Subject: Driverless pallet stacker

Hello,

We build handling equipment for small factories and stores and sell it through regional dealers. Their customers want pallets moved between lines without a driver. Please design a driverless pallet stacker that finds its own way, picks a pallet off the floor, carries it and sets it down at height. We plan to build 300 a year.

It must lift 1,400 kg, centred 600 mm into the pallet, through 1,600 mm in no more than 16 s. The pallets are 800 mm wide and 1,000 or 1,200 mm long, and are entered from the 800 end. They are open underneath along each entry. As in EN 13698-1, the two openings are 100 mm high and 227 mm wide, on either side of a 145 mm middle block. Pallets stand in rows with as little as 50 mm between them.

The sites are dry and indoors. Doors are 2.3 m high and gates 1.05 m wide. With its forks lowered the truck may be 2.0 m long, and it must turn on a radius of 1.3 m. Truck and load share a goods lift rated at 2,500 kg, so the truck may weigh 1,100 kg ready to run. Floors have hollows of up to 10 mm, and there are short ramps of 4% to take loaded. On the main runs it should travel at 0.9 m/s or more with a load.

People walk in the same aisles, so it has to satisfy ISO 3691-4. It should work five hours between charges; our charging stations are 24 V. Expect 50,000 lifts a year for ten years.

Our dealers' mechanics work on site with hand tools and a small hoist. They must be able to change the battery and the wearing parts there.

Regards

**Design reasoning**

**What 1,400 kg does to a light truck**

The worst case is the full load at full height. With a contact pad 28 mm thick at the heel, the load's centre lies 628 mm from the carriage plate. The other cases are braking with that load up, the 4% ramp, and the empty truck steering on the spot.

A counterbalanced truck fails at once. Its front axle must stand behind the fork heels, so the load acts at about 0.7 m. Then 1,400 × 0.7 / 1,100 = 0.89 m: the truck's own centre must lie that far behind the axle just to balance. A 2.0 m truck with 1.15 m forks has only 0.85 m of body. The load needs legs beneath it.

Legs outside the pallet would need more than the 50 mm between rows. So the legs go into the pallet under the forks, and everything that enters is 570 mm wide.

**How long the legs may be**

Load rollers directly under the load's centre would be ideal for grip. But the truck turns about the rollers, and its front corners would then sweep 1,330 mm. I put the roller pivots 194 mm short of the load's centre, which gives 1,149 mm.

The price is grip. I estimate the truck's centre at 586 mm ahead of the pivots, and the drive wheel stands 819 mm ahead. Loaded, (950 × 586 − 1,400 × 194) / 819 leaves about 350 kg on the body end. The castors take 24 to 35 kg each, so the drive wheel keeps about 280 kg.

**Ninety millimetres from floor to fork top**

The pallet opening is 100 mm high. I stack 22 of ground clearance, 55 of leg, a 5 mm rest and 8 of fork skin, which makes 90.

Each leg is a solid S355 bar, 100 × 55. It carries about 1,000 kg at 604 mm from the bulkhead: 9.8 kN × 604 / 50,400 mm³ = 117 MPa. Two 80 mm rollers on a rocker share each leg's load at about 500 kg apiece; they are rated at 700.

**1,600 mm of lift under a 2.3 m door**

A single-stage mast with the carriage's top roller at 540 mm needs rails 2,179 mm high. Top plate, post and navigation lidar bring that to 2,340. Two stages bring the truck down to 2,053.

One central cylinder raises the inner stage 800 mm, and two leaf chains move the carriage twice as far. Nobody looks through this mast, so the middle is free for the cylinder.

- **Thrust:** 2 × (1,400 + 150) × 9.81, plus 0.9 kN for the inner stage, is 31.3 kN. On a 50 mm bore that is 16 MPa before friction; relief is at 20.
- **Rod:** 40 mm across. Pinned over its whole 1,484 mm it would buckle at 116 kN.
- **Chains:** 7.6 kN each, against 66.7 kN to break.
- **Inner rails:** the payload hangs 681 mm behind the chains, which gives 9.35 kN m over two channels. With 49,400 mm³ each, that is 95 MPa.

A 7 l/min pack raises the rod at 58 mm/s. The forks rise at 116, so full lift takes 13.8 s.

**The fork heels**

Each fork is 8 mm S355 folded to a channel, with bars inside its flanges. The heel moment is 6.87 kN × 628 = 4.3 kN m. Channel, stiffeners and heel bars together see about 110 MPa.

Upright gussets carry the skin's pull into a 35 mm carriage plate. They are only 23 mm long, because the pallet stops at 28. Their ground radius may reach about 265 MPa locally, an estimate still to be tested.

**One wheel that drives and steers**

Two differential wheels would drag the fixed load rollers sideways in every tight turn. One steered wheel with ±90° turns the truck about the middle of the rollers, which then scrub only a little.

- **Traction:** 5.7 N m through 30:1 gives 160 N m after losses, or 1.39 kN at the floor. The loaded ramp, with 2% rolling resistance, needs 2,350 × 9.81 × 0.06 = 1.38 kN. Grip at a friction of 0.6 gives 1.65 kN.
- **Steering:** standing empty, the wheel carries about 630 kg. Scrubbing a 75 mm tread takes about 0.6 × 6,200 × 0.019 = 70 N m. The motor gives 0.64 × 50 × 5 × 0.875 = 140.
- **Bearing:** a sealed slewing ring under the deck carries the drive unit.

Sprung castors flank the wheel and give 13 mm, so it keeps its load in a hollow. A 2 mm shim above each comes out when the tyre has worn to 226 mm, and at 224 the tyre is changed.

**People in the aisle**

Two low scanners on the front corners and two in the fork tips watch the way. A safety relay selects their fields: 0.8 m long at 1 m/s. I estimate the loaded stop at 0.45 m. A safety edge and two stop buttons back them up.

The relay allows 1 m/s only body first and with the forks low, 0.3 m/s forks first, and 0.15 m/s above 500 mm of lift. A dead stop from 0.15 m/s can raise the centre of mass by 0.15² / (2 × 9.81) = 1.1 mm. Loaded at full height, tipping needs about 121² / (2 × 1,600) = 4.6 mm.

The moving ties pass the hood 26 mm away, room for a finger but not for a hand. An 8 mm clear polycarbonate sheet therefore shuts the mast from hood to head.

**What 300 a year asks of the shapes**

This volume suits laser-cut plate, folded sheet, sawn bar and welding. Bulkhead, deck and foot plate are 25 mm S355. The deck's ring seat and steering-motor bore are milled in one set-up on the loose plate, because together they fix the gear centres; no weld comes near the seat.

The curved front cover is vacuum-formed ABS. It needs 3° of draft and a single pull direction. Its screws pass through sleeves in larger holes, so it can grow with heat.

Motors, gearbox, ring, wheels, bearings, chains, hydraulic pack, battery and sensors are bought.

**Leads that move**

A flat cable 5 mm thick runs over a pulley to the carriage, bent to a radius of 48 mm, and a spring takes up its slack. The traction motor's leads stand in a free arch about 560 mm long, which spreads 90° of steering over its length. The hose makes one bend of 120 mm radius.

**Building and servicing**

1. Weld and coat the chassis, both mast stages, carriage and barrel.
2. Fit rollers and castors, then the outer mast, inner mast and carriage from above.
3. Fit the cylinder, anchor bracket, crosshead and chains.
4. Raise the drive unit from below; add the electrics, pack and battery.
5. Wire it, prove the stop circuit, then close the covers.

For the battery, hood and front cover come off and a bow behind them unbolts. The 70 kg battery has skids and a lifting eye.

**Against the brief**

The model that follows has no answer yet to a 1,000 mm pallet with another 50 mm behind it, and that holds up its release.

- **1,400 kg to 1,600 mm:** met by calculation for strength, with 117 MPa in the legs and about 265 at the heels' radius against yields of 335 and 355, and for tipping over the forks. Sideways stability with the load up is still to be tested, as the rollers stand only 390 mm apart.
- **16 s:** met, 13.8 s.
- **Pallets and rows:** met for pallets side by side, with 14.5 mm outside each fork and 10 mm of height to spare on a new tyre and about 8 on one worn to 224 mm, which tilts the forks up. With the drive wheel in a 10 mm hollow as well, only 0.8 mm is left, which is to be tested. Missed where a 1,000 mm pallet has another 50 mm behind it: the tips stand 122 mm beyond it. Such a pallet must stop 90 mm short of the contact pad: the tips then stand 32 mm beyond, and a load centred at 500 mm lies 618 mm from the plate. How it is sensed and held there has to be worked out.
- **Size:** met, 1,783 × 936 × 2,053 mm, for 2.0 m of length, 1.05 m gates and 2.3 m doors.
- **Mass:** met, 950 kg of 1,100, and 2,350 with the load in the 2,500 kg lift.
- **Turning:** met, 1,149 mm of 1,300.
- **0.9 m/s:** met body first on level floor, 1.0 on a new tyre and 0.97 on one worn to 224 mm.
- **Hollows:** met with the castors freshly levelled, 13 mm against 10. Just before the shim comes out 11 are left, less the tyre's squash, so there it isn't shown yet. The tyre's limit of 224 mm comes from a full 10 mm hollow under the wheel: below about 222 mm the forks would touch the pallet there, and below about 214 the body's front edge would touch the floor. At 224 the forks' flat top, which ends 582 mm behind the pivots, rises 13 × 582 / 819 = 9.2 mm in that hollow, against 10 mm to spare. The front edge, 999 mm ahead of them, sinks 13 × 999 / 819 = 15.9 of its 22 mm. That lets only 3 of the tyre's 22 mm wear away, and the tyre's squash under the empty truck must still be measured, as about 1 mm of it uses up the rest. With more, the tyre must be changed sooner and the castors need more travel.
- **Ramp:** met by calculation with the forks uphill only; the other way round takes load off the drive wheel. The route map therefore sends it up ramps forks first and down body first, with room to turn, and the controller holds it to 0.3 m/s both ways: the 0.45 m stop is for level floor and grows downhill. The rated torque has almost nothing to spare, so a short ramp also draws on the peak torque, as far as the grip allows, and a start on the slope is to be tested.
- **Five hours at 24 V:** to be tested. 210 Ah allows an average of 1 kW; what the lifts and runs draw has to be worked out. The charging contacts are for 24 V and 120 A, and the buyer must be asked whether they fit the stations.
- **Ten years:** to be tested. I expect about 600,000 rated lifts from the heels, which belong in a yearly crack check. The legs' welds need a fatigue sum for 500,000 lifts before release.
- **ISO 3691-4:** to be tested. Low and fork-tip scanners of these sizes, certified to protect people, have still to be confirmed. A 1,200 mm pallet reaches 78 mm past the fork tips and narrows their view, so forks-first travel with one needs its fields worked out.
- **Service on site:** met for the battery. Tyre and castor shims are reached from below with the truck raised. That is still to be tested with a dealer's tools, and so is changing the load rollers, mast rollers, chains and seals.

design.py (build123d, millimetres) builds the pieces and their assembly, and ends with product, the parts list, where each made piece names the folder of its shop programs. Its other words: bodies: what moves as one, the first standing still; joins: how the copies of a body hold; joints: a tree, each at 0 in the pose drawn; stops: copies that meet at the end of a range; couples: gears, screws, belts and cables; rolls: how it runs on the floor; springs: their two ends; cables: drawn only; order: each copy with the way it comes from, and how far; show: about six seconds of the product at work; along: threaded on before the wire is fixed; carries: the load of its use; yearly: how many are made in a year; spec: the ratings, loads, sizes and flows of such a product; drives: what moves each axis; tools: tool points with their payload. Part 1 of 6:

FILE: design.py
"""Driverless pallet stacker, 1400 kg to 1600 mm. The body end is +x, the forks point to -x."""

import math
from collections import namedtuple
from functools import cache

from build123d import *


FRONT, BACK, FAR, NEAR, UP, DOWN = (1, 0, 0), (-1, 0, 0), (0, 1, 0), (0, -1, 0), (0, 0, 1), (0, 0, -1)
SIDES = (-1, 1)  # near, far
COARSE = {3: 0.5, 4: 0.7, 5: 0.8, 6: 1, 8: 1.25, 10: 1.5, 12: 1.75, 16: 2}  # ISO 261 pitches
CLEAR = {3: 3.4, 4: 4.5, 5: 5.5, 6: 6.6, 8: 9, 10: 11, 12: 13.5, 16: 17.5}  # ISO 273 holes
SUNK_HEAD = 2.24  # ISO 10642 head, in screw diameters
EDGE_BREAK, CORNER_BREAK = 0.5, 3  # chamfer on the cut edges that a hand meets, and radius on their corners
M12_PLUG, LEAD_HOLE = (15, 36, 8), 20  # IEC 61076-2-101 moulded plug: diameter, length outside its socket, thread; and a hole that it passes

# Body
BELLY = 22  # ground clearance
BODY_HALF, BODY_FRONT, BODY_TOP = 400, 455, 987
WALL = 12  # side plates and band
INSIDE = BODY_HALF - WALL
SIDE_FRONT = 322
SLOPE_X, SLOPE = 175, 35  # where the top starts to fall, and its angle
SHOULDER = BODY_TOP - (SIDE_FRONT - SLOPE_X) * math.tan(math.radians(SLOPE))
BAND_TOP, CORNER_R = 226, 108
CORNER = (BODY_FRONT - CORNER_R, BODY_HALF - CORNER_R)
HEAVY = 25  # bulkhead, deck, foot plate and chain bracket
BULKHEAD_X = 60
BULKHEAD_FRONT = BULKHEAD_X + HEAVY
DECK_Z = 331  # underside
DECK_TOP = DECK_Z + HEAVY
DECK_WAY, CHARGE_WAY, SWITCH_WAY = (412, 302), (415, -95), (100, -85)  # cable holes: in the far corner, beside the battery and behind the electrical plate
WEB_T, WEB_FRONT = 20, 170
HOSE_X, HOSE_Z, HOSE_R = 108, 160, 120  # a DN8 hose with M16 x 1.5 ends, whose least bend radius is 115
BOW_Z, BOW_T, BOW_BACK, BOW_STEP, BOW_HALF = 846, 12, 290, 385, 230
BOW_SEAT, BOW_SCREW_PITCH = (22, 20), 16  # the bow unbolts, so that a hoist reaches the battery
LAMP_AT, LAMP_D, LAMP_SCREW = (92, 915), 70, 28
STOP_AT, BUTTON_HOLE = (115, 850), 22.3  # IEC 60947-5-1 panel hole
STOP_PANEL, STOP_RECESS = 4, 42  # a stop button clamps a panel of 1 to 5, so its nut lies in a recess on the plate's inside
CHARGE_AT, CHARGE_WINDOW, CHARGE_SCREW, CHARGE_POLE = (145, 224), (56, 22), 38, 14
EDGE_Z, EDGE_H, EDGE_T = 39, 30, 24  # safety edge
EDGE_RAIL, EDGE_WALL, EDGE_MOUTH, EDGE_FOOT = (26, 9), 2, 16, (20, 2)  # its C-rail, and the foot that snaps into it
EDGE_SIDE_X, EDGE_FRONT_Y, EDGE_LEAD_Y = (120, 280), (-220, 0, 220), 265
POD_REACH, POD_R, POD_T, POD_SHELF, POD_ROOF = 175, 52, 6, 118, 198
SCANNER_D, SCANNER_TOP_D, SCANNER_H, SCANNER_PCD = 79.3, 78.2, 39, 59
SCANNER_FOOT_D, SCANNER_FOOT_H = 70, 30
SCANNER_Z = POD_SHELF + POD_T + SCANNER_FOOT_H
SCANNER_LEAD, SCANNER_BASE, SCANNER_CAP = 6, 11, 36.5  # heights of its lead and its two seams

# Covers
COVER_BACK, COVER_FRONT, COVER_HALF, COVER_BOTTOM, COVER_TOP = 324, 452, 397, 228, 889
COVER_T, COVER_R, COVER_EDGE, COVER_DRAFT = 3, 100, 20, 3
COVER_INSIDE = COVER_FRONT - COVER_T
COVER_SCREW_Y = 200
HOOD_T, HOOD_R, HOOD_BACK, HOOD_HALF, HOOD_LIP_HALF, HOOD_STEP = 2, 2, BULKHEAD_X, 387, 365, 168
HOOD_LIP_Z = BOW_Z + BOW_T + HOOD_T
HOOD_SLOPE = (BODY_TOP - HOOD_LIP_Z) / math.sin(math.radians(SLOPE))  # length of the sloping face
HOOD_LIP_X = SLOPE_X + HOOD_SLOPE * math.cos(math.radians(SLOPE))
HOOD_REAR_Y, HOOD_LIP_Y, HOOD_LIP_SCREW = (-345, -120, 120, 345), (-300, 300), 373
PANEL_DOWN = 90  # middle of the display and the switches, down the slope
DISPLAY, DISPLAY_BACK, DISPLAY_SCREEN, DISPLAY_SCREWS = (156, 236, 9), (124, 190, 30), (130, 200), (100, 214)
SCREEN_ROOM = 1.2  # round the glass
KEY_Y, RESET_Y, PENDANT_Y = -170, 170, -230

# Legs and load rollers
LEG_Y, LEG_W, LEG_H, LEG_TIP = 195, 100, 55, -645
LEG_TOP = BELLY + LEG_H
CHEEK_T, CHEEK_LAP = 15, 80
LEG_BEVEL = 8  # along the lap, above and below, for the cheeks' welds
REST, REST_X = (80, 60), -170  # the lowered forks lie on these pads
ROLLER_D, ROLLER_W, ROLLER_PITCH, AXLE_D = 80, 80, 104, 20
PIVOT = (-544, 50)  # x and z of the rocker pins: the pods turn about them on a radius of 1150
ROCKER_T, ROCKER_TAIL, ROCKER_HALF, ROCKER_GAP, ROCKER_NOSE = 8, 95, 22, 1.5, 18
ROCKER_DROP = PIVOT[1] - ROLLER_D / 2
ROCKER_Y = ROLLER_W / 2 + 1  # inner face, outside a shim
LEG_END = PIVOT[0] + ROCKER_TAIL + ROCKER_GAP
ROCK = math.degrees(math.asin((ROCKER_TAIL + ROCKER_GAP) / math.hypot(ROCKER_TAIL, ROCKER_HALF)) - math.atan2(ROCKER_TAIL, ROCKER_HALF))
AXLE_L, PIVOT_L = 2 * (ROCKER_Y + ROCKER_T), LEG_W + 2 * CHEEK_T
AXLE_FIT, PIVOT_FIT, ROCKER_BUSH, ROLLER_SEAT = 19.96, 19.94, 23, 46.98
BUSH_PRESS = 0.04  # a wrapped bush is so much larger than its seat
AXLE_PIN, PIVOT_PIN = 4, 5

# Castors
CASTOR_AT, CASTOR_D, CASTOR_W, CASTOR_TRAIL, CASTOR_TOP = (290, 280), 115, 55, 38, 190
CASTOR_PLATE, CASTOR_BOLTS, CASTOR_PAD_T, CASTOR_POST = (116, 150, 10), (84, 120), 15, 80
CASTOR_ARM, CASTOR_SWING = 110, 7  # from the arm's pivot to the axle, and how far it swings up: the wheel gives 13
CASTOR_SPRING, CASTOR_SPRING_X = (16, 32, 56), 40  # bore, outside and fitted length; 64 free at 100 N/mm, it puts 24 kg on the wheel, and 35 at the stop
CASTOR_SHIM, CASTOR_SHIMS = 2, 1  # it levels the castor with the new drive tyre, and comes out when that has worn to 226 across; at 224 the tyre is changed
CASTOR_PAD_Z = CASTOR_TOP + CASTOR_SHIMS * CASTOR_SHIM

# Drive and steering
STEER_X, STEER_RANGE = 275, 90
WHEEL_D, WHEEL_W, WHEEL_PCD = 230, 75, 84
AXLE_Z = WHEEL_D / 2
HELICAL, BEVEL, COUNTER_Y = 4, 7.5, 80  # gearbox stages and the countershaft's offset
CASE_TOP, NECK_D, NECK_TOP = 280, 150, 336
LUG_REACH, LUG_HALF, LUG_Z = 175, 12, (244, 268)
MODULE, GEAR_TEETH, PINION_TEETH, BACKLASH = 3, 95, 19, 0.15
GEAR_W, PINION_W, PINION_BORE, PINION_ANGLE = 20, 23, 18, 50
GEAR_BORE = NECK_D + 0.1
MESH = MODULE * (GEAR_TEETH + PINION_TEETH) / 2
PINION_AT = (STEER_X + MESH * math.cos(math.radians(PINION_ANGLE)), MESH * math.sin(math.radians(PINION_ANGLE)))
PINION_Z = CASE_TOP + 1
SENSOR_TEETH, SENSOR_W, SENSOR_ANGLE, SENSOR_H = 17, 14, 105, 60  # the steering encoder's pinion runs in the gear too, and passes its bore in the deck
SENSOR_MESH = MODULE * (GEAR_TEETH + SENSOR_TEETH) / 2
SENSOR_AT = (STEER_X + SENSOR_MESH * math.cos(math.radians(SENSOR_ANGLE)), SENSOR_MESH * math.sin(math.radians(SENSOR_ANGLE)))
RING_OD, RING_RACE, RING_H, RING_INNER_PCD, RING_OUTER_PCD, DECK_BORE = 260, 205, 30, 174, 236, 210
RING_Z = CASE_TOP + GEAR_W
RING_SEAT, RING_FIT = 3, RING_OD - 0.06  # depth of the recess that centres the ring under the deck, and the ring's pilot
MOTOR_SIDE, MOTOR_L, MOTOR_PCD, MOTOR_SHAFT, BRAKE_H, ENCODER_H = 110, 215, 130, 19, 48, 30
STEERER_BOLTS, STEERER_NOSE = 64, 60
KEY_W, KEY_L, KEY_PROUD = 6, 20, 2.5  # DIN 6885
POST_D, POST_WALL, POST_RADIUS, POST_PLAY = 25, 4, 168, 3  # the stop posts are screwed on, so that no weld draws the ring's seat
POST_ANGLE = STEER_RANGE - POST_PLAY - math.degrees(math.asin((LUG_HALF + POST_D / 2) / POST_RADIUS))
HOME_X, HOME_HOLE, SWITCH_L = STEER_X - 165, 12.5, 105

# Mast
LIFT, LIFTED = 1600, 340
STROKE, RAISED = LIFT / 2, LIFTED / 2
MAST_FRONT, MAST_HALF, MAST_TOP = 40, 295, 1892
TRACK = 79  # between the flanges of either channel
OUTER_RAIL, INNER_RAIL = [(TRACK + 2 * wall, flange, wall) for flange, wall in ((45, 16), (41, 12))]  # depth, flange, wall
MAST_X = MAST_FRONT - OUTER_RAIL[0] / 2
RAIL_GAP = 4
INNER_HALF = MAST_HALF - OUTER_RAIL[1] - RAIL_GAP
INNER_GAP = INNER_HALF - INNER_RAIL[1]
INNER_BOTTOM, INNER_TOP = 85, 1720  # lowered
INNER_ROLLERS, CARRIAGE_ROLLERS = (140, 740), (140, 540)  # lowered
INNER_TIES, INNER_TIE_H, INNER_TIE_T = (95, 540), 100, 12
INNER_TIE_FRONT = BULKHEAD_X - 26  # they pass the hood's edge with room for a finger, ISO 13854
INNER_TIE_ROOT = 2  # root face on the rail's flange: the ties' ends are bevelled at 45 degrees and welded through
TIE_Z, TIE_H, TIE_HALF, TIE_BOLT_Y, TIE_BOLT_Z = LEG_TOP, 160, 370, 335, (40, 120)
MAST_LUG_Z, MAST_LUG_INNER = 810, 260  # at hand height the bulkhead ties the rails, and no edge crosses the inner mast
TIE_T = BULKHEAD_X - MAST_FRONT
LIMIT_SWITCHES = ((-120, 207), (-150, 858))  # they see the inner ties pass, and check the height encoder
GUIDE_D, GUIDE_BORE, GUIDE_INNER_W, GUIDE_W = 78.3, 35, 19, 27.1  # mast roller: 0.7 of play in its track, and shimmed to 0.4 from the web
STUB_SHANK, STUB_COLLAR, STUB_SHOULDER, STUB_L, STUB_GROOVE = 25, 45, 3, 30.6, (33, 1.6)  # DIN 471 groove
SHIM_PACK = 2  # on each side of a roller: shims that change sides move it 2 in or out
STUB_CLIP, STUB_FIT = STUB_SHOULDER + 2 * SHIM_PACK + GUIDE_INNER_W, GUIDE_BORE - 0.03  # the rollers slide off for shimming
HEAD_PLATE_T, HEAD_PLATE_SCREW_X, CROSSHEAD_SCREW_Y = 20, 30, 28
DUCT, DUCT_Y, DUCT_BOTTOM = (50, 30, 2), -275, 990
GUARD_T, GUARD_HALF, GUARD_Z, GUARD_H = 8, 258, 991, 528  # a clear guard shuts the mast from the hood to the head, with gaps of 4
GUARD_STRIP, GUARD_SCREWS, GUARD_PITCH, GUARD_HOLE = (12, 25), 4, 140, 11  # the strips hold it 18 off the inner ties
GUARD_Y = GUARD_HALF - GUARD_STRIP[1] / 2

# Head
HEAD_Z, HEAD_H, HEAD_FRONT, HEAD_T = 1525, 130, 150, 2
HEAD_TOP, HEAD_MID = HEAD_Z + HEAD_H, HEAD_Z + HEAD_H / 2
HEAD_BACK, ROOF_SCREW_Y, FLOOR_SCREW_Y = MAST_FRONT + 2, (-235, -40, 40, 235), (-200, -40, 40, 200)
LID_FLANGE, LID_SCREW_X, LID_SCREW_Y = 22, HEAD_FRONT - 13, (-265, -90, 90, 265)  # roof and floor stay with the leads; the cover slides in between them, and carries none
HEAD_CHEEK_T, EYE_AT, EYE_D = 8, (80, 1790), 45
TOP_T, TOP_HALF, TOP_SHOULDER, TOP_NOSE, TOP_NOSE_HALF = 10, MAST_HALF + HEAD_CHEEK_T, 120, 240, 60
TOP_SCREW = (47, 25)  # in the rail's end, from its middle and its back
LIDAR_X, LIDAR_D, LIDAR_H, LIDAR_PCD, LIDAR_LEAD_Y = 95, 102, 78, 80, -85
LIDAR_POST_D, LIDAR_POST_H, LIDAR_SEAT_T, LIDAR_SPIGOT = 44, 73, 8, 25
POST_PIN, POST_PIN_X, POST_PIN_IN = 4, 17, 10  # clocks the post
DOME_D, DOME_H, DOME_PCD, DOME_SPACER = 100, 110, 70, 30
DOME_FLANGE, DOME_FLANGE_T, DOME_FLANGE_PCD = 126, 8, 114  # lidar and spacer come off together, from the front
BEACON_AT, BEACON_D, BEACON_H = (98, 180), 94, 165
SPOT_AT, SPOT_D, SPOT_TILT = (150, 1790), 90, 62
YOKE_T, YOKE_R, YOKE_W, YOKE_HALF, YOKE_SCREW_Y = 3, 6, 35, 48, 22
RADIO_AT, RADIO, RADIO_SCREW, RADIO_LEAD_X = (-38, 1620), (48, 116, 18), 48, 110
HEAD_BOX_Y, HEAD_BOX, SOUNDER_AT = -200, (36, 56, 74), (105, 110)
HEAD_BOX_ROW, HEAD_BOX_COLUMNS = 12, (16, 38, 60)  # its sockets, in two rows on each side

# Cylinder and chains, sizes as lowered
RAM_X, BORE, BARREL_D, ROD_D, ROD_FIT = -17, 50, 60, 40, 39.92
FOOT_PLATE_BACK = -55
FOOT_Z = BELLY + HEAVY
FOOT_D, FOOT_H, FOOT_SPIGOT, FOOT_SCREW_Y, PORT_Z = 64, 48, 8, 19, 65
BARREL_Z, BARREL_TOP = FOOT_Z + FOOT_H, 1520
WELD_ROOT, WELD_BEVEL = BORE + 1, 50  # the foot is bevelled, and the barrel's wall welded through with the spigot as its backing
BARREL_MOUTH, SEAL_LEAD_IN, LEAD_DEPTH = 54, 15, 0.4  # a chamfer, and behind it a ground cone, lead the piston seal into the bore
ROD_TIP, WIPER_LIP = 39.1, 39.4  # a cone leads the wiper onto the rod
COLLAR_D, COLLAR_H, COLLAR_LAP, GLAND_THREAD = 70, 73, 15, (56, 1.5)
COLLAR_Z = BARREL_TOP - COLLAR_LAP
COLLAR_THREAD_L, COLLAR_RELIEF = 24, 5
GLAND_FLANGE, GLAND_IN, GLAND_THREAD_L, GLAND_RELIEF, GLAND_BUSH, WIPER = 12, 38, 20, 4, (44, 40), (50, 7)
GLAND_Z = COLLAR_Z + COLLAR_H
PISTON_D, PISTON_H, PISTON_SOCKET, PISTON_SEAL, PISTON_BAND = 49.5, 48, 10, (40, 7, 15), (45, 21, 31)  # grooves: diameter, from, to
PISTON_HEAD = (20, 15)  # counterbore
END_SEAL, END_SEAL_SEAT = (16, 2), (20, 1.5)  # an O-ring under the rod's end shuts the screw's hole: bore and cord, and its recess
PISTON_Z = BARREL_Z + FOOT_SPIGOT
STOP_TUBE_L = GLAND_Z - GLAND_IN - STROKE - PISTON_Z - PISTON_H
CROSSHEAD, ROD_SOCKET, ROD_PIN = (60, 84, 125), 30, 8
CROSSHEAD_Z = INNER_TOP - CROSSHEAD[2]
PISTON_FLOOR = PISTON_H - PISTON_SOCKET
ROD_Z = PISTON_Z + PISTON_FLOOR
ROD_L = CROSSHEAD_Z + ROD_SOCKET - ROD_Z
SHEAVE_Z, SHEAVE_R, SHEAVE_W, SHEAVE_RIM, SHEAVE_BORE, SHEAVE_FLANGE = 1665, 40, 36, 88, 42, 3  # the head plate, 11 over the rim, keeps the chain on
NEEDLES_W = SHEAVE_W / 2  # two bearings side by side
CHAIN_H, CHAIN_Y = 12, 62  # leaf chain LH0866, ISO 4347: 12.7 pitch, 28 over its pins
SHEAVE_PIN_D, SHEAVE_PIN_L, SHEAVE_GROOVE = 25, 172, (23.9, 1.3)  # DIN 471 groove
SHEAVE_WASHER, SHEAVE_FLOAT = (26, 44, 1.5), 0.5  # thrust washers, and the play on each side of a sheave
SHEAVE_CLIP = CHAIN_Y + SHEAVE_W / 2 + SHEAVE_FLOAT + SHEAVE_WASHER[2]
BRACKET_HALF, BRACKET_BACK, BRACKET_HORN, BRACKET_SCREW_Y = 168, 3, (18, 43), (-152, -92, 92, 152)
CABLE_Y, SOCKET = -122, (30, 36, 30)  # the mast cable and its fixed end
MAST_CABLE, PULLEY_R = (5, 18), 48  # a flat cable, bent at ten times its thickness
PULLEY_RIM, PULLEY_W, PULLEY_BORE, PULLEY_GROOVE = 106, 24, 16, (15.2, 1.1)  # the head plate, 2 over the rim, keeps the cable on; DIN 471 groove
TENSIONER_AT, TENSIONER, GRIP_TRAVEL = (-147, 498), (24, 136, 26), (-15, 40)  # it follows the chains' stretch, wear and setting
ANCHOR_EYE = 42  # chain pin above the anchor's seat

# Carriage and forks, sizes as lowered
FORK_L, FORK_W, FORK_H, FORK_T, FORK_R, FORK_TOP = 1150, 180, 60, 8, 18, 90
NOSE_L, NOSE_H, NOSE_TAPER, NOSE_PITCH, NOSE_SHOULDER = 130, 46, 12, 4, 4  # the nose draws in 28 a side and falls 9
CHANNEL_L = FORK_L - NOSE_L - NOSE_SHOULDER
ROLLER_WINDOW = (170, 90, 20)  # the load rollers swing up into the lowered fork
HEEL, CARRIAGE_T = -110, 35
LEG_WINDOW_R, HEEL_BAR = 12, (8, 50, 200)  # the heel bars stand against the fork's skin, on each side of the leg
GUSSET, GUSSET_T, GUSSET_R = (23, 80, 15, 5), 15, 20  # over each heel bar: length, height, and the slope's foot and top; its weld is ground out in the same radius
HEEL_ROOT = 2  # root face of the heel's welds, which are bevelled at 45 degrees and welded through
CARRIAGE_FRONT = HEEL + CARRIAGE_T
CARRIAGE_HALF, CARRIAGE_WAIST, CARRIAGE_NECK, CARRIAGE_TOP = 350, 390, 215, 590
STIFFENER, TIP_GUARD = (12, 25, 850), (110, 5)
TIP_WAY = (73, 64, 18)  # the tip lidar's plug passes between heel bar and flange, over the inner stiffener: from the fork's middle, height, hole
TIP_LIDAR, TIP_SCREW_Y = (56, 70, 32), 24
TIP_X = HEEL - CHANNEL_L - NOSE_L + TIP_GUARD[0] / 2
TIP_Z, TIP_SETBACK = FORK_TOP - 55, 12  # the window lies 15 inside the nose
BLOCK_T, BLOCK_H, BLOCK_NOSE = 20, 84, 32
BLOCK_HALF = INNER_GAP - RAIL_GAP
LUG_Z0, LUG_FRONT, LUG_INNER = 110, -39, 46  # chain lugs
THRUST_D, THRUST_Z, THRUST_X = 35, (215, 465), (0.8, 18.8)  # KRE 35 stud rollers
THRUST_STUD, THRUST_COLLAR, THRUST_THROW = (16, 1.5, 32.5, 17), (20, 14), 1  # thread, pitch, length and threaded length; the eccentric collar sets each roller 1 in or out
THRUST_POCKET, THRUST_WASHER = (38, 19), (17, 30, 3)  # the nut that locks it lies sunk in the plate's fork side, with room for a socket
THRUST_Y = INNER_GAP - THRUST_D / 2 - 0.2
PALLET_LIDAR_AT, PALLET_LIDAR, PALLET_WINDOW, PALLET_LIDAR_SCREWS = (137, 300), (118, 90, 75), (84, 52), (104, 76)
FORK_BOX_Z, FORK_BOX, FORK_BOX_PITCH = 270, (40, 70, 38), 23
PAD_Z, PAD, PAD_SCREW_Y = 120, (130, 44, 28), 52  # it stops the pallet short of the gussets
WIRE_AT, WIRE_TAB_Z, WIRE_TAB = (10, 338), 372, (95, 24, 10)
HEIGHT_ENCODER_AT, HEIGHT_ENCODER, HEIGHT_LEAD = (354, 298), (56, 72, 66), (272, 298)

# Power and controls
BATTERY_X, BATTERY_Y, BATTERY_H, BATTERY_LUG_Y, BATTERY_LUG_Z = (BULKHEAD_FRONT, 385), (-362, -132), 455, (-320, -174), 829
BATTERY_SKID, BATTERY_SKID_Y = (275, 30, 3), (-330, -200)  # it slides out on these with 140 N
BATTERY_PLUG, BATTERY_PLUG_Z, CHARGE_PLUG, CHARGE_PLUG_Z, PLUG_Y, PLUG_IN = (32, 60, 88), 740, (26, 60, 44), 490, -170, 25  # both are pulled toward the far side
CLAMP_Y, CLAMP_W, CLAMP_LEG, CLAMP_T, CLAMP_R, CLAMP_SCREW = -205, 110, 45, 4, 5, (28, 35)
PACK_AT, PACK_Z, PACK_H, PACK_BOLTS, PACK_PORT_X = (192, 295), 585, 76, (144, 44), 106
STUD_D, STUD_L, STUD_Y, STUD_Z = 16, 29, (-110, 190), (394, 775)
PLATE_Y, PLATE_Z, PLATE_T = (-125, 205), (378, 940), 5
PLATE_FACE = BULKHEAD_FRONT + STUD_L + PLATE_T
PLATE_WAY = (124, 618, 56, 18)  # slot for the leads that run behind the plate
Device = namedtuple("Device", "y z w h d")
TRACTION_DRIVE, STEERING_DRIVE, CONVERTER = Device(-45, 495, 140, 160, 56), Device(85, 505, 80, 150, 45), Device(170, 505, 56, 120, 38)
FUSE, MAIN_CONTACTOR, PUMP_CONTACTOR = Device(-98, 704, 36, 90, 56), Device(-42, 704, 52, 80, 56), Device(24, 704, 52, 80, 56)
CONTROLLER, SAFETY_RELAY, NETWORK_SWITCH = Device(-25, 862, 180, 110, 55), Device(104, 862, 68, 100, 60), Device(172, 862, 60, 100, 40)
BRANCH_FUSES, STEERING_FUSE = Device(-34, 617, 112, 24, 56), Device(64, 617, 44, 12, 22)
DEVICES = (TRACTION_DRIVE, STEERING_DRIVE, CONVERTER, FUSE, BRANCH_FUSES, STEERING_FUSE, MAIN_CONTACTOR, PUMP_CONTACTOR, CONTROLLER, SAFETY_RELAY, NETWORK_SWITCH)
EAR, EAR_T = 14, 3  # mounting flange of each device
BOARD, BOARD_SCREWS, BOARD_STANDOFF = Device(132, 690, 120, 84, 1.6), (110, 74), 10
BOARD_PLUGS, BOARD_PLUG_ROW = {1: (-44, -29, -9, 14, 32, 43), -1: (-42, -26, -10, 7, 26, 43)}, 33  # an upper and a lower row of sockets, no two of which take the same plug
BOARD_INNER_PLUGS, BOARD_INNER_ROW = (20, 44), -7  # and two between them
LOOM_Y, LOOM_X, LOOM_TOP = (-21, -7, 7, 21), (191, STEER_X + 78), 820  # the traction motor's leads: side by side, their two clamps, and the top of their arch

# The load
PALLET, PALLET_DECK = (1000, 800, 140), 40  # fork openings 100 high, as EN 13698-1
LOWER_CARTON, UPPER_CARTON = (470, 365, 225), (360, 600, 230)


# Places
def across(x):
    """A plate across the truck: its sketch is in y and z, and it grows toward the front."""
    return Plane((x, 0, 0), FAR, FRONT).location


def along(y):
    """A plate along the truck: its sketch is in x and z, and it grows toward the near side."""
    return Plane((0, y, 0), FRONT, NEAR).location


def aim(at, way):
    """A round piece at a point, with its axis along a way."""
    return Plane(at, FAR if abs(way[0]) > 0.9 else FRONT, way).location


def grid(dx, dy, about=(0, 0)):
    return [(about[0] + i * dx / 2, about[1] + j * dy / 2) for i in SIDES for j in SIDES]


def circle(pcd, count, start=0.0, about=(0, 0)):
    turns = [math.radians(start + 360 * k / count) for k in range(count)]
    return [(about[0] + pcd / 2 * math.cos(a), about[1] + pcd / 2 * math.sin(a)) for a in turns]


def mirrored(points):
    """An outline from its half at +x."""
    return [*points, *[(-x, y) for x, y in reversed(points)]]


def ears(w, h):
    """The screw holes in a device's mounting flange."""
    return grid(w - 20, h + EAR) if w > 100 else [(0, s * (h + EAR) / 2) for s in SIDES]


# Features
Drilled = namedtuple("Drilled", "at along d depth pitch blind sink ream", defaults=(0, False, 0, False))


def holes(points, face, d, sink=0, ream=False):
    """Holes through a plate, from its face at that height."""
    return [Drilled((*p, face), DOWN, d, face, sink=sink, ream=ream) for p in points]


def taps(points, face, d, pitch=0):
    """Tapped holes through a plate."""
    return [Drilled((*p, face), DOWN, d, face, pitch or COARSE[d]) for p in points]


def blind(points, way, d, depth, pitch=0):
    """Blind tapped holes."""
    return [Drilled(p, way, d, depth, pitch or COARSE[d], True) for p in points]


def sunk(points, way, d, depth):
    """Holes for ISO 10642 screws."""
    return [Drilled(p, way, CLEAR[d], depth, sink=round(SUNK_HEAD * d, 1)) for p in points]


def from_below(table):
    """The same holes through a plate, drilled from its other face."""
    return [h._replace(at=(*h.at[:2], 0), along=UP) for h in table]


def drill(table):
    """Cuts drilled, tapped and countersunk holes in the part that is being built."""
    tools = []
    for h in table:
        r, core = h.d / 2, round(h.d - h.pitch, 1) / 2
        mouth = [(h.sink / 2, 0), (r, h.sink / 2 - r)] if h.sink else [(r, 0)]
        end = h.depth + 3 * h.pitch
        floor = [(core, h.depth), (core, end)] * bool(h.pitch) + [(0, end + 0.6 * core)] if h.blind else [(0, h.depth)]
        outline = [(0, -1), (mouth[0][0], -1), *mouth, (r, h.depth), *floor]
        face = Face(Wire.make_polygon([(u, 0, v) for u, v in outline]))
        tools.append(Plane(h.at, z_dir=h.along).location * Solid.revolve(face, 360, Axis.Z))
    add(tools, mode=Mode.SUBTRACT)


def break_edges(plate):
    """Chamfers the outline of the plate or bar that is being built, on both faces or ends."""
    chamfer([edge for face in plate.faces().filter_by(Axis.Z) for edge in face.outer_wire().edges()], EDGE_BREAK)


def block(xs, ys, zs, mode=Mode.ADD):
    with Locations((min(xs), min(ys), min(zs))):
        Box(abs(xs[1] - xs[0]), abs(ys[1] - ys[0]), abs(zs[1] - zs[0]), align=Align.MIN, mode=mode)


def slab(w, h, z0, z1, mode=Mode.ADD):
    block((-w / 2, w / 2), (-h / 2, h / 2), (z0, z1), mode)


def boss(d, z0, z1, at=((0, 0),), mode=Mode.ADD):
    with Locations(*[(*p, (z0 + z1) / 2) for p in at]):
        Cylinder(d / 2, abs(z1 - z0), mode=mode)


def bore(d, z0, z1, at=((0, 0),)):
    boss(d, z0, z1, at, Mode.SUBTRACT)


def cross_boss(d, y0, y1, x=0.0, z=0.0, mode=Mode.ADD):
    with Locations((x, (y0 + y1) / 2, z)):
        Cylinder(d / 2, abs(y1 - y0), rotation=(90, 0, 0), mode=mode)


def section(points):
    """The half section of a turned piece, from its diameters and heights."""
    return Face(Wire.make_polygon([(d / 2, 0, z) for d, z in points]))


def threads(table):
    return [{"male": False, "d": h.d, "pitch": h.pitch, "from": list(h.at), "to": list(Vector(h.at) + Vector(h.along) * h.depth)} for h in table if h.pitch]


def stud_thread(d, pitch, z0, z1):
    return [{"male": True, "d": d, "pitch": pitch, "from": [0, 0, z0], "to": [0, 0, z1]}]


def nut_thread(d, pitch, z0, z1):
    return [{"male": False, "d": d, "pitch": pitch, "from": [0, 0, z0], "to": [0, 0, z1]}]


# Chassis
TIE_BOLTS = [(s * TIE_BOLT_Y, z) for s in SIDES for z in TIE_BOLT_Z]
MAST_BOLTS = [(y, low + z) for low in (TIE_Z, MAST_LUG_Z) for y, z in TIE_BOLTS]
PACK_SCREWS = grid(*PACK_BOLTS, (PACK_AT[1], PACK_Z + PACK_H / 2))
HEIGHT_SCREWS = [(HEIGHT_ENCODER_AT[0] + y, HEIGHT_ENCODER_AT[1] + z) for y, z in ears(*HEIGHT_ENCODER[:2])]
BULKHEAD_TOP = BODY_TOP - HOOD_T
UNIT_SCREWS = PACK_SCREWS + [(y, BATTERY_LUG_Z) for y in BATTERY_LUG_Y]
UNIT_HOLES = from_below(taps(UNIT_SCREWS, HEAVY, 10))
OPEN_BACK_HOLES = [
    *from_below(taps(MAST_BOLTS, HEAVY, 16)),
    *from_below(taps(LIMIT_SWITCHES, HEAVY, 12, pitch=1)),
    *from_below(holes([HEIGHT_LEAD], HEAVY, 16)),
    *blind([(*p, 0) for p in HEIGHT_SCREWS], UP, 4, 12),
    *blind([(y, BULKHEAD_TOP, HEAVY / 2) for y in HOOD_REAR_Y], NEAR, 6, 14),
]
BULKHEAD_HOLES = UNIT_HOLES + OPEN_BACK_HOLES


def bulkhead_outline():
    with BuildSketch() as front:
        Polygon(*mirrored([(INSIDE, BELLY), (INSIDE, BULKHEAD_TOP)]), align=None)
        with Locations(*[(s * LEG_Y, BELLY) for s in SIDES]):
            Rectangle(LEG_W + 0.4, 2 * LEG_H, mode=Mode.SUBTRACT)  # the legs run through
        fillet(front.vertices().group_by(Axis.Y)[0], CORNER_BREAK)
        with Locations((DUCT_Y, BULKHEAD_TOP)):
            RectangleRounded(50, 100, 12, mode=Mode.SUBTRACT)  # for the head's cables
        with Locations((0, PORT_Z)):
            Circle(22, mode=Mode.SUBTRACT)  # for the burst valve
    return front.sketch


def make_bulkhead():
    with BuildPart() as bulkhead:
        extrude(bulkhead_outline(), amount=HEAVY)
        chamfer(bulkhead.edges().filter_by(Plane.XY), EDGE_BREAK)  # the outline, and the valve's window
        drill(BULKHEAD_HOLES)
    return bulkhead.part


LAMP_SCREWS = [(LAMP_AT[0], LAMP_AT[1] + s * LAMP_SCREW) for s in SIDES]
CHARGE_SCREWS = [(CHARGE_AT[0] + s * CHARGE_SCREW, CHARGE_AT[1]) for s in SIDES]
TOOLING_HOLE = (sum(EDGE_SIDE_X) / 2, EDGE_Z)  # behind the edge rail: it screws the loose plate down while its edges are broken
SIDE_RAIL_HOLES = taps([(x, EDGE_Z) for x in EDGE_SIDE_X], WALL, 5)
FAR_SIDE_HOLES = [*taps(LAMP_SCREWS, WALL, 4), *holes([LAMP_AT], WALL, 10), *holes([TOOLING_HOLE], WALL, CLEAR[6])]
NEAR_SIDE_HOLES = [*FAR_SIDE_HOLES, *taps(CHARGE_SCREWS, WALL, 4)]


def side_outline():
    with BuildSketch() as side:
        Polygon((0, BELLY), (SIDE_FRONT, BELLY), (SIDE_FRONT, SHOULDER), (SLOPE_X, BODY_TOP), (0, BODY_TOP), align=None)
        fillet(side.vertices().filter_by_position(Axis.Y, BAND_TOP, BODY_TOP), 15)
        with Locations(STOP_AT):
            Circle(BUTTON_HOLE / 2, mode=Mode.SUBTRACT)
    return side.sketch


def near_side_outline():
    with BuildSketch() as side:
        add(side_outline())
        with Locations(CHARGE_AT):
            RectangleRounded(*CHARGE_WINDOW, 6, mode=Mode.SUBTRACT)
    return side.sketch


def make_far_side_plate():
    with BuildPart() as side:
        extrude(side_outline(), amount=WALL)
        break_edges(side)
        bore(STOP_RECESS, STOP_PANEL, WALL, [STOP_AT])
        drill(FAR_SIDE_HOLES + SIDE_RAIL_HOLES)
    return side.part


def make_near_side_plate():
    with BuildPart() as side:
        extrude(near_side_outline(), amount=WALL)
        break_edges(side)
        bore(STOP_RECESS, 0, WALL - STOP_PANEL, [STOP_AT])
        drill(NEAR_SIDE_HOLES + SIDE_RAIL_HOLES)
    return side.part


def nose(grow, back):
    """The plan of the body's front from x = back, larger by grow."""
    with BuildSketch() as plan:
        with Locations((back, 0)):
            Rectangle(BODY_FRONT + grow - back, 2 * (BODY_HALF + grow), align=(Align.MIN, Align.CENTER))
        fillet(plan.vertices().group_by(Axis.X)[-1], CORNER_R + grow)
    return plan.sketch


def pod(side):
    """The place of a scanner pod: its x runs out along the corner's diagonal."""
    return Location((CORNER[0], side * CORNER[1], 0), (0, 0, side * 45))


def on_pod(side, reach, z, aside=0):
    return tuple((pod(side) * Pos(reach, aside, z)).position)


BAND_HOLES = [
    *[Drilled((BODY_FRONT, y, EDGE_Z), BACK, 5, WALL, COARSE[5]) for y in EDGE_FRONT_Y],
    Drilled((BODY_FRONT, EDGE_LEAD_Y, EDGE_Z), BACK, 8, WALL),
    *[Drilled(on_pod(s, CORNER_R, SCANNER_Z + SCANNER_LEAD), (-math.sqrt(0.5), -s * math.sqrt(0.5), 0), LEAD_HOLE, WALL + 1) for s in SIDES],
]


def make_band():
    with BuildPart() as band:
        extrude(Pos(0, 0, BELLY) * (nose(0, SIDE_FRONT) - nose(-WALL, 0)), amount=BAND_TOP - BELLY)
        chamfer(band.edges().filter_by(lambda e: e.center().X > SIDE_FRONT + 1).filter_by(Plane.XY) + band.edges().filter_by(Axis.Z).group_by(Axis.X)[0], EDGE_BREAK)  # top, foot and ends
        drill(BAND_HOLES)
    return band.part


def pod_outline():
    with BuildSketch() as plan:
        Rectangle(POD_REACH, 2 * POD_R, align=(Align.MIN, Align.CENTER))
        with Locations((POD_REACH, 0)):
            Circle(POD_R)
        Circle(CORNER_R, mode=Mode.SUBTRACT)
    return plan.sketch


SCANNER_SCREWS = circle(SCANNER_PCD, 4, 45)
POD_HOLES = holes([(POD_REACH + x, y) for x, y in SCANNER_SCREWS], POD_T, CLEAR[3])


def make_pod_shelf():
    with BuildPart() as shelf:
        extrude(pod_outline(), amount=POD_T)
        drill(POD_HOLES)
    return shelf.part


def make_pod_roof():
    with BuildPart() as roof:
        extrude(pod_outline(), amount=POD_T)
    return roof.part


RING_OUTER_SCREWS = circle(RING_OUTER_PCD, 8, 22.5)
STEERER_SCREWS = grid(STEERER_BOLTS, STEERER_BOLTS)
STEERER, SENSOR = Location((*PINION_AT, 0), (0, 0, PINION_ANGLE)), Location((*SENSOR_AT, 0), (0, 0, SENSOR_ANGLE))
STOP_POSTS = [(STEER_X + POST_RADIUS * math.cos(math.radians(POST_ANGLE)), s * POST_RADIUS * math.sin(math.radians(POST_ANGLE))) for s in SIDES]
CLAMP_SCREWS = [(BATTERY_X[1] + CLAMP_SCREW[0], CLAMP_Y + s * CLAMP_SCREW[1]) for s in SIDES]
DECK_HOLES = [
    *holes([(STEER_X + x, y) for x, y in RING_OUTER_SCREWS], HEAVY, CLEAR[10]),
    *taps([tuple((at * Pos(*p)).position)[:2] for at in (STEERER, SENSOR) for p in STEERER_SCREWS], HEAVY, 6),
    *taps(CLAMP_SCREWS, HEAVY, 8),
    *taps(STOP_POSTS, HEAVY, 16),
    *holes([(HOME_X, 0)], HEAVY, HOME_HOLE),
    *holes([SWITCH_WAY], HEAVY, 16),
    *blind([(COVER_INSIDE, s * COVER_SCREW_Y, HEAVY / 2) for s in SIDES], BACK, 6, 14),
]


SEAT_LEAD, DECK_WAY_D = 0.5, 34


def deck_outline(pilot_hole):
    with BuildSketch() as plan:
        with Locations((BULKHEAD_FRONT, 0)):
            Rectangle(COVER_INSIDE - BULKHEAD_FRONT, 2 * (INSIDE - 4), align=(Align.MIN, Align.CENTER))
        fillet(plan.vertices().group_by(Axis.X)[-1], COVER_R)
        with Locations((BULKHEAD_FRONT, 0)):
            Rectangle(SIDE_FRONT - BULKHEAD_FRONT, 2 * INSIDE, align=(Align.MIN, Align.CENTER))
        with Locations((STEER_X, 0)):
            Circle(DECK_BORE / 2, mode=Mode.SUBTRACT)
        with Locations(PINION_AT, SENSOR_AT):
            Circle(pilot_hole / 2, mode=Mode.SUBTRACT)
        with Locations(DECK_WAY, CHARGE_WAY):
            Circle(DECK_WAY_D / 2, mode=Mode.SUBTRACT)
        with Locations((BULKHEAD_FRONT, PACK_AT[1])):
            SlotOverall(90, 70, mode=Mode.SUBTRACT)  # for the hose
    return plan.sketch


def make_deck():
    # The slewing ring's seat and the bores of steering motor and encoder are cut in one set-up on the loose plate, and fix the gears' centre distances
    with BuildPart() as deck:
        extrude(deck_outline(STEERER_NOSE), amount=HEAVY)
        with BuildSketch(Plane.XZ):
            Polygon(*[(STEER_X + r, z) for r, z in ((0, 0), (RING_OD / 2 + SEAT_LEAD, 0), (RING_OD / 2, SEAT_LEAD), (RING_OD / 2, RING_SEAT), (0, RING_SEAT))], align=None)
        revolve(axis=Axis((STEER_X, 0, 0), UP), mode=Mode.SUBTRACT)
        drill(DECK_HOLES)
    return deck.part


def make_web():
    with BuildPart() as web:
        with BuildSketch():
            Polygon((BULKHEAD_FRONT, LEG_TOP), (WEB_FRONT, LEG_TOP), (WEB_FRONT, DECK_Z), (BULKHEAD_FRONT, DECK_Z), align=None)
            with Locations((BULKHEAD_FRONT, HOSE_Z)):
                SlotOverall(84, 36, mode=Mode.SUBTRACT)  # for the hose
        extrude(amount=WEB_T)
    return web.part


FOOT_PLATE_HOLES = sunk([(RAM_X, s * FOOT_SCREW_Y, 0) for s in SIDES], UP, 8, HEAVY)


def make_foot_plate():
    with BuildPart() as plate:
        block((FOOT_PLATE_BACK, BULKHEAD_X), (LEG_W / 2 - LEG_Y, LEG_Y - LEG_W / 2), (0, HEAVY))
        drill(FOOT_PLATE_HOLES)
    return plate.part


BOW_SEAT_L, BOW_END = SIDE_FRONT - BOW_BACK, INSIDE - 1
BOW_SCREWS = grid(BOW_SCREW_PITCH, 2 * INSIDE - BOW_SEAT[0], (BOW_BACK + BOW_SEAT_L / 2, 0))
BOW_HOLES = [
    *holes(BOW_SCREWS, BOW_T, CLEAR[6]),
    *taps([(HOOD_LIP_SCREW, y) for y in HOOD_LIP_Y], BOW_T, 6),
    *blind([(COVER_INSIDE, s * COVER_SCREW_Y, BOW_T / 2) for s in SIDES], BACK, 6, 14),
]
BOW_SEAT_HOLES = [Drilled((0, BOW_SEAT[1] / 2, (BOW_SEAT_L + s * BOW_SCREW_PITCH) / 2), NEAR, 6, BOW_SEAT[1], COARSE[6]) for s in SIDES]


def make_bow_seat():
    with BuildPart() as seat:
        slab(*BOW_SEAT, 0, BOW_SEAT_L)
        drill(BOW_SEAT_HOLES)
    return seat.part


def make_cover_bow():
    half = [(BOW_BACK, BOW_END), (SIDE_FRONT, BOW_END), (SIDE_FRONT, HOOD_LIP_HALF), (BOW_STEP, HOOD_LIP_HALF), (BOW_STEP, BOW_HALF), (COVER_INSIDE, BOW_HALF), (COVER_INSIDE, BOW_HALF - 60), (BOW_STEP, BOW_HALF - 60)]
    with BuildPart() as bow:
        with BuildSketch():
            Polygon(*[(x, -y) for x, y in half], *reversed(half), align=None)
        extrude(amount=BOW_T)
        drill(BOW_HOLES)
    return bow.part


LEG_L = WEB_FRONT - LEG_END


def make_leg():
    with BuildPart() as leg:
        slab(LEG_W, LEG_H, 0, LEG_L)
        break_edges(leg)
        with BuildSketch():
            with Locations(*grid(LEG_W, LEG_H)):
                RegularPolygon(LEG_BEVEL, 4)  # weld bevels
        extrude(amount=CHEEK_LAP, mode=Mode.SUBTRACT)
    return leg.part


LEG_CHEEK_HOLES = [*holes([PIVOT], CHEEK_T, AXLE_D, ream=True), Drilled((PIVOT[0], LEG_TOP, CHEEK_T / 2), NEAR, PIVOT_PIN, LEG_H)]


def make_leg_cheek():
    with BuildPart() as cheek:
        with BuildSketch() as side:
            with Locations((LEG_TIP, BELLY)):
                Rectangle(LEG_END + CHEEK_LAP - LEG_TIP, LEG_H, align=Align.MIN)
            fillet(side.vertices().group_by(Axis.X)[0], 22)
        extrude(amount=CHEEK_T)
        drill(LEG_CHEEK_HOLES)
    return cheek.part


REST_T = FORK_TOP - FORK_T - LEG_TOP


def make_fork_rest():
    with BuildPart() as rest:
        with BuildSketch():
            RectangleRounded(*REST, 8)
        extrude(amount=REST_T)
    return rest.part


CASTOR_POST_L = DECK_Z - CASTOR_PAD_Z - CASTOR_PAD_T
CASTOR_PAD_HOLES = [*taps(grid(*CASTOR_BOLTS), CASTOR_PAD_T, 10), *holes([(0, 0)], CASTOR_PAD_T, 12)]
CASTOR_POST_WALL, CASTOR_POST_R = 6, 12


def make_castor_post():
    with BuildPart() as post:
        with BuildSketch():
            RectangleRounded(CASTOR_POST, CASTOR_POST, CASTOR_POST_R)
            RectangleRounded(CASTOR_POST - 2 * CASTOR_POST_WALL, CASTOR_POST - 2 * CASTOR_POST_WALL, CASTOR_POST_R - CASTOR_POST_WALL, mode=Mode.SUBTRACT)
        extrude(amount=CASTOR_POST_L)
    return post.part


def make_castor_pad():
    with BuildPart() as pad:
        with BuildSketch():
            RectangleRounded(*CASTOR_PLATE[:2], 10)
        extrude(amount=CASTOR_PAD_T)
        drill(CASTOR_PAD_HOLES)
    return pad.part


@cache
def make_castor_shim():
    with BuildPart() as shim:
        with BuildSketch():
            RectangleRounded(*CASTOR_PLATE[:2], 10)
            with Locations(*grid(*CASTOR_BOLTS)):
                Circle(CLEAR[10] / 2, mode=Mode.SUBTRACT)
        extrude(amount=CASTOR_SHIM)
    return shim.part


STOP_POST_L = DECK_Z - LUG_Z[0]


def make_stop_post():
    with BuildPart() as post:
        boss(POST_D, 0, STOP_POST_L)
        bore(POST_D - 2 * POST_WALL, 0, STOP_POST_L)
    return post.part


STUD_HOLES = blind([(0, 0, STUD_L)], DOWN, 6, 13)


def make_plate_stud():
    with BuildPart() as stud:
        boss(STUD_D, 0, STUD_L)
        drill(STUD_HOLES)
    return stud.part


# Load rollers and castors
ROCKER_AXLES = [(s * ROLLER_PITCH / 2, -ROCKER_DROP) for s in SIDES]
ROCKER_HOLES = [
    *holes(ROCKER_AXLES, ROCKER_T, AXLE_D, ream=True),
    *holes([(0, 0)], ROCKER_T, ROCKER_BUSH, ream=True),
    *[Drilled((x, -ROCKER_DROP - ROCKER_NOSE, ROCKER_T / 2), FAR, AXLE_PIN, 2 * ROCKER_NOSE) for x, _ in ROCKER_AXLES],
    *[Drilled((x, ROCKER_HALF, ROCKER_T / 2), NEAR, AXLE_PIN, ROCKER_HALF) for x, _ in ROCKER_AXLES],  # the pins are driven out from above
]


def make_rocker():
    low, nose_x = -ROCKER_DROP - ROCKER_NOSE, -ROLLER_PITCH / 2 - ROCKER_NOSE - 4
    with BuildPart() as rocker:
        with BuildSketch() as side:
            Polygon((nose_x, low), (ROCKER_TAIL - 20, low), (ROCKER_TAIL, -ROCKER_HALF), (ROCKER_TAIL, ROCKER_HALF), (nose_x, ROCKER_HALF), align=None)
            fillet(side.vertices().group_by(Axis.X)[0], 12)
        extrude(amount=ROCKER_T)
        drill(ROCKER_HOLES)
    return rocker.part


def pin_section(d, length):
    return [(0, 0), (d - 2, 0), (d, 1), (d, length - 1), (d - 2, length), (0, length)]


AXLE_HOLES = [Drilled((0, AXLE_FIT / 2, z), NEAR, AXLE_PIN, AXLE_D) for z in (ROCKER_T / 2, AXLE_L - ROCKER_T / 2)]
PIVOT_HOLES = [Drilled((0, PIVOT_FIT / 2, CHEEK_T / 2), NEAR, PIVOT_PIN, AXLE_D)]


def make_roller_axle():
    with BuildPart() as axle:
        revolve(section(pin_section(AXLE_FIT, AXLE_L)), Axis.Z)
        drill(AXLE_HOLES)
    return axle.part


def make_pivot_pin():
    with BuildPart() as pin:
        revolve(section(pin_section(PIVOT_FIT, PIVOT_L)), Axis.Z)
        drill(PIVOT_HOLES)
    return pin.part

def make_load_roller():
    with BuildPart() as roller:
        boss(ROLLER_D, 0, ROLLER_W)
        chamfer(roller.edges().filter_by(GeomType.CIRCLE), 2)
        bore(41, 0, ROLLER_W)
        bore(ROLLER_SEAT, 0, 14)  # press seats for 6204 bearings
        bore(ROLLER_SEAT, ROLLER_W - 14, ROLLER_W)
    return roller.part


CASTOR_RACE_Z, CASTOR_GAP = 160, CASTOR_W / 2 + 1


def make_castor_head():
    with BuildPart() as head:
        slab(*CASTOR_PLATE[:2], CASTOR_TOP - CASTOR_PLATE[2], CASTOR_TOP)
        fillet(head.edges().filter_by(Axis.Z), 10)
        boss(96, CASTOR_RACE_Z, CASTOR_TOP)
        bore(60, CASTOR_RACE_Z, CASTOR_RACE_Z + 8)
        bore(76, CASTOR_RACE_Z + 8, CASTOR_RACE_Z + 18)  # swivel race
        bore(CLEAR[10], CASTOR_TOP - CASTOR_PLATE[2], CASTOR_TOP, grid(*CASTOR_BOLTS))
    return head.part


CASTOR_HUB, CASTOR_PIVOT = (-CASTOR_TRAIL, CASTOR_D / 2), (CASTOR_ARM - CASTOR_TRAIL, CASTOR_D / 2)
CASTOR_CROWN, CASTOR_CHEEK, CASTOR_PIN, CASTOR_PEG_X = CASTOR_RACE_Z - 12, 8, 14, 12
CASTOR_SEAT = CASTOR_CROWN - CASTOR_SPRING[2]
CASTOR_ARM_HALF = CASTOR_GAP + CASTOR_CHEEK


def make_castor_fork():
    crown, inside = CASTOR_RACE_Z - 0.1, CASTOR_ARM_HALF + 0.3
    (x, z), low = CASTOR_PIVOT, CASTOR_PIVOT[1] - CASTOR_PIN
    with BuildPart() as fork:
        with BuildSketch(Plane.XZ) as side:
            Polygon((CASTOR_PEG_X - CASTOR_PIN, low), (x + CASTOR_PIN, low), (x + CASTOR_PIN, CASTOR_SEAT), (x - 10, crown), (-42, crown), (-42, CASTOR_CROWN), align=None)
            fillet(side.vertices().group_by(Axis.Y)[0], 12)
        extrude(amount=inside + CASTOR_CHEEK, both=True)
        block((-90, 90), (-inside, inside), (0, CASTOR_CROWN), Mode.SUBTRACT)
        cross_boss(CASTOR_PIN - 0.05, -inside, inside, x, z)
        for s in SIDES:
            cross_boss(CASTOR_PIN, s * (CASTOR_GAP + 1), s * inside, CASTOR_PEG_X, z)  # stops the arm both ways
        boss(CASTOR_SPRING[0] - 1, CASTOR_CROWN - 10, CASTOR_CROWN, [(CASTOR_SPRING_X, 0)])
        boss(59.9, crown, CASTOR_RACE_Z + 8.1)
        boss(75.9, CASTOR_RACE_Z + 8.1, CASTOR_RACE_Z + 17.95)
    return fork.part


def make_castor_arm():
    (x, z), bridge = CASTOR_PIVOT, CASTOR_SPRING[1] / 2 + 1
    swing = (x - CASTOR_PEG_X) * math.radians(CASTOR_SWING)
    with BuildPart() as arm:
        with BuildSketch(Plane.XZ):
            with Locations((x - CASTOR_ARM / 2, z)):
                SlotCenterToCenter(CASTOR_ARM, 42)
            with Locations((CASTOR_SPRING_X, z)):
                Rectangle(2 * bridge, CASTOR_SEAT - z, align=(Align.CENTER, Align.MIN))
            with Locations(CASTOR_PIVOT):
                Circle(CASTOR_PIN / 2, mode=Mode.SUBTRACT)
            with Locations((CASTOR_PEG_X, z - swing / 2)):
                Circle((CASTOR_PIN + swing) / 2, mode=Mode.SUBTRACT)
        extrude(amount=CASTOR_ARM_HALF, both=True)
        block((-90, 90), (-CASTOR_GAP, CASTOR_GAP), (0, CASTOR_SEAT - 10), Mode.SUBTRACT)
        boss(CASTOR_SPRING[0] - 1, CASTOR_SEAT, CASTOR_SEAT + 10, [(CASTOR_SPRING_X, 0)])
        cross_boss(19.95, -CASTOR_ARM_HALF, CASTOR_ARM_HALF, *CASTOR_HUB)
    return arm.part


def make_castor_wheel():
    with BuildPart() as wheel:
        boss(CASTOR_D, -CASTOR_W / 2, CASTOR_W / 2)
        fillet(wheel.edges().filter_by(GeomType.CIRCLE), 5)
        boss(34, 0.1 - CASTOR_GAP, CASTOR_GAP - 0.1)
        bore(20, -CASTOR_GAP, CASTOR_GAP)
    return wheel.part


# Drive unit: the case and input pinion on the steering axis, with z from the floor
RING_INNER_SCREWS = circle(RING_INNER_PCD, 8, 22.5)
MOTOR_SCREWS = circle(MOTOR_PCD, 4, 45)
WHEEL_BOLTS = circle(WHEEL_PCD, 5, 90)
CASE_HOLES = [*[Drilled((*p, CASE_TOP), DOWN, 8, 18, COARSE[8]) for p in RING_INNER_SCREWS], *[Drilled((*p, NECK_TOP), DOWN, 8, 20, COARSE[8]) for p in MOTOR_SCREWS]]
HUB_FACE, HUB_T = -10, 15
HUB_HOLES = [Drilled((x, HUB_FACE, z), FAR, 10, HUB_T, COARSE[10]) for x, z in WHEEL_BOLTS]
HELICAL_Z, CASE_SIDE = (243, 261), (44, 125)
WHEEL_BEARINGS, COUNTER_BEARINGS, INPUT_BEARING, SEAL_Y = (20, 99), (202, 223), 296, 9


def make_gear_case():
    counter = [(0, COUNTER_Y)]
    with BuildPart() as case:
        boss(200, CASE_TOP - 16, CASE_TOP)
        boss(NECK_D, CASE_TOP, NECK_TOP)
        boss(90, WHEEL_D + 6, CASE_TOP)
        boss(144, WHEEL_D + 6, CASE_TOP - 8, counter)
        boss(70, AXLE_Z, WHEEL_D + 6, counter)
        cross_boss(176, CASE_SIDE[0], CASE_SIDE[1] - 10, z=AXLE_Z)
        cross_boss(100, CASE_SIDE[0], CASE_SIDE[1], z=AXLE_Z)
        cross_boss(88, SEAL_Y - 2, CASE_SIDE[0], z=AXLE_Z)
        block((-LUG_REACH, -40), (-LUG_HALF, LUG_HALF), LUG_Z)  # meets the stop posts, and the home switch sees it
        bore(95, NECK_TOP - 6, NECK_TOP)
        bore(62, INPUT_BEARING, NECK_TOP)
        bore(40, HELICAL_Z[0] - 2, INPUT_BEARING)
        bore(132, HELICAL_Z[0] - 2, HELICAL_Z[1] + 2, counter)
        bore(52, AXLE_Z + 40, HELICAL_Z[0], counter)
        cross_boss(160, 52, WHEEL_BEARINGS[1] - 1, z=AXLE_Z, mode=Mode.SUBTRACT)
        cross_boss(72, WHEEL_BEARINGS[0], WHEEL_BEARINGS[1] + 19, z=AXLE_Z, mode=Mode.SUBTRACT)
        cross_boss(52, 0, WHEEL_BEARINGS[0], z=AXLE_Z, mode=Mode.SUBTRACT)
        drill(CASE_HOLES)
    return case.part


INPUT_R = COUNTER_Y / (1 + HELICAL)
MOTOR_KEY_Z = NECK_TOP - 26


def make_input_pinion():
    with BuildPart() as pinion:
        boss(2 * INPUT_R, *HELICAL_Z)
        boss(30, HELICAL_Z[1], NECK_TOP - 10)
        boss(36, INPUT_BEARING - 3, INPUT_BEARING - 0.05)  # the bearing locates it both ways
        boss(36, INPUT_BEARING + 16.05, NECK_TOP - 10)
        bore(MOTOR_SHAFT + 0.02, NECK_TOP - 42, NECK_TOP)
        block((0, MOTOR_SHAFT / 2 + KEY_PROUD + 0.3), (-KEY_W / 2, KEY_W / 2), (NECK_TOP - 42, NECK_TOP), Mode.SUBTRACT)
    return pinion.part


def make_countershaft():
    with BuildPart() as shaft:
        revolve(section([(0, AXLE_Z + 55), (15, AXLE_Z + 55), (20, AXLE_Z + 76), (25, AXLE_Z + 78), (25, HELICAL_Z[0]), (0, HELICAL_Z[0])]), Axis.Z)
        boss(2 * (COUNTER_Y - INPUT_R) - 0.6, *HELICAL_Z)
    return shaft.part


def make_wheel_shaft():
    with BuildPart() as shaft:
        with BuildSketch():
            Polygon((0, HUB_FACE - 12), (30, HUB_FACE - 12), (30, HUB_FACE), (55, HUB_FACE), (55, HUB_FACE + HUB_T), (17.5, HUB_FACE + HUB_T), (17.5, 56), (75, 56), (75, COUNTER_Y - 10.3), (55, COUNTER_Y - 7.9), (50, 66), (17.5, 66), (17.5, 117), (0, 117), align=None)
        revolve(axis=Axis.Y)
        drill(HUB_HOLES)
    return shaft.part


WHEEL_RIM_D, WHEEL_DISC = 186, 12


def make_wheel_centre():
    half = WHEEL_W / 2
    with BuildPart() as centre:
        cross_boss(WHEEL_RIM_D, -half, half)
        cross_boss(WHEEL_RIM_D - 22, HUB_FACE, half, mode=Mode.SUBTRACT)
        cross_boss(WHEEL_RIM_D - 22, -half, HUB_FACE - WHEEL_DISC, mode=Mode.SUBTRACT)
        cross_boss(60.05, -half, half, mode=Mode.SUBTRACT)
        drill([Drilled((x, HUB_FACE - WHEEL_DISC, z), FAR, CLEAR[10], WHEEL_DISC) for x, z in WHEEL_BOLTS])
    return centre.part


def make_wheel_tyre():
    with BuildPart() as tyre:
        cross_boss(WHEEL_D, -WHEEL_W / 2, WHEEL_W / 2)
        fillet(tyre.edges().filter_by(GeomType.CIRCLE), 6)
        cross_boss(WHEEL_RIM_D + 0.1, -WHEEL_W / 2, WHEEL_W / 2, mode=Mode.SUBTRACT)  # bonded to the rim
    return tyre.part


def teeth(count):
    """The outline of a spur gear of 20 degrees, with a tooth on +x."""
    pitch, angle = MODULE * count / 2, math.radians(20)
    base, tip, root = pitch * math.cos(angle), pitch + MODULE, pitch - 1.25 * MODULE

    def half(r):
        press = math.acos(min(base / r, 1))
        return (math.pi * MODULE / 2 - BACKLASH) / (2 * pitch) + math.tan(angle) - angle - math.tan(press) + press

    def at(r, a):
        return Vector(r * math.cos(a), r * math.sin(a))

    low, step, edges = max(base, root), 2 * math.pi / count, []
    mid = (low + tip) / 2
    for k in range(count):
        a = k * step
        edges += [Edge.make_three_point_arc(*[at(r, a + s * half(r)) for r in (low, mid, tip)]) for s in SIDES]
        edges += [Edge.make_line(at(root, a + s * half(low)), at(low, a + s * half(low))) for s in SIDES if low > root]
        edges.append(Edge.make_three_point_arc(at(tip, a - half(tip)), at(tip, a), at(tip, a + half(tip))))
        edges.append(Edge.make_three_point_arc(at(root, a + half(low)), at(root, a + step / 2), at(root, a + step - half(low))))
    return Face(Wire.combine(edges)[0])


GEAR_HOLES = holes(RING_INNER_SCREWS, GEAR_W, CLEAR[8])


def bore_section(d, z0, z1, lead=0.8):
    """A bore with a lead-in at each end, from the top down."""
    return [(d + 2 * lead, z1), (d, z1 - lead), (d, z0 + lead), (d + 2 * lead, z0)]
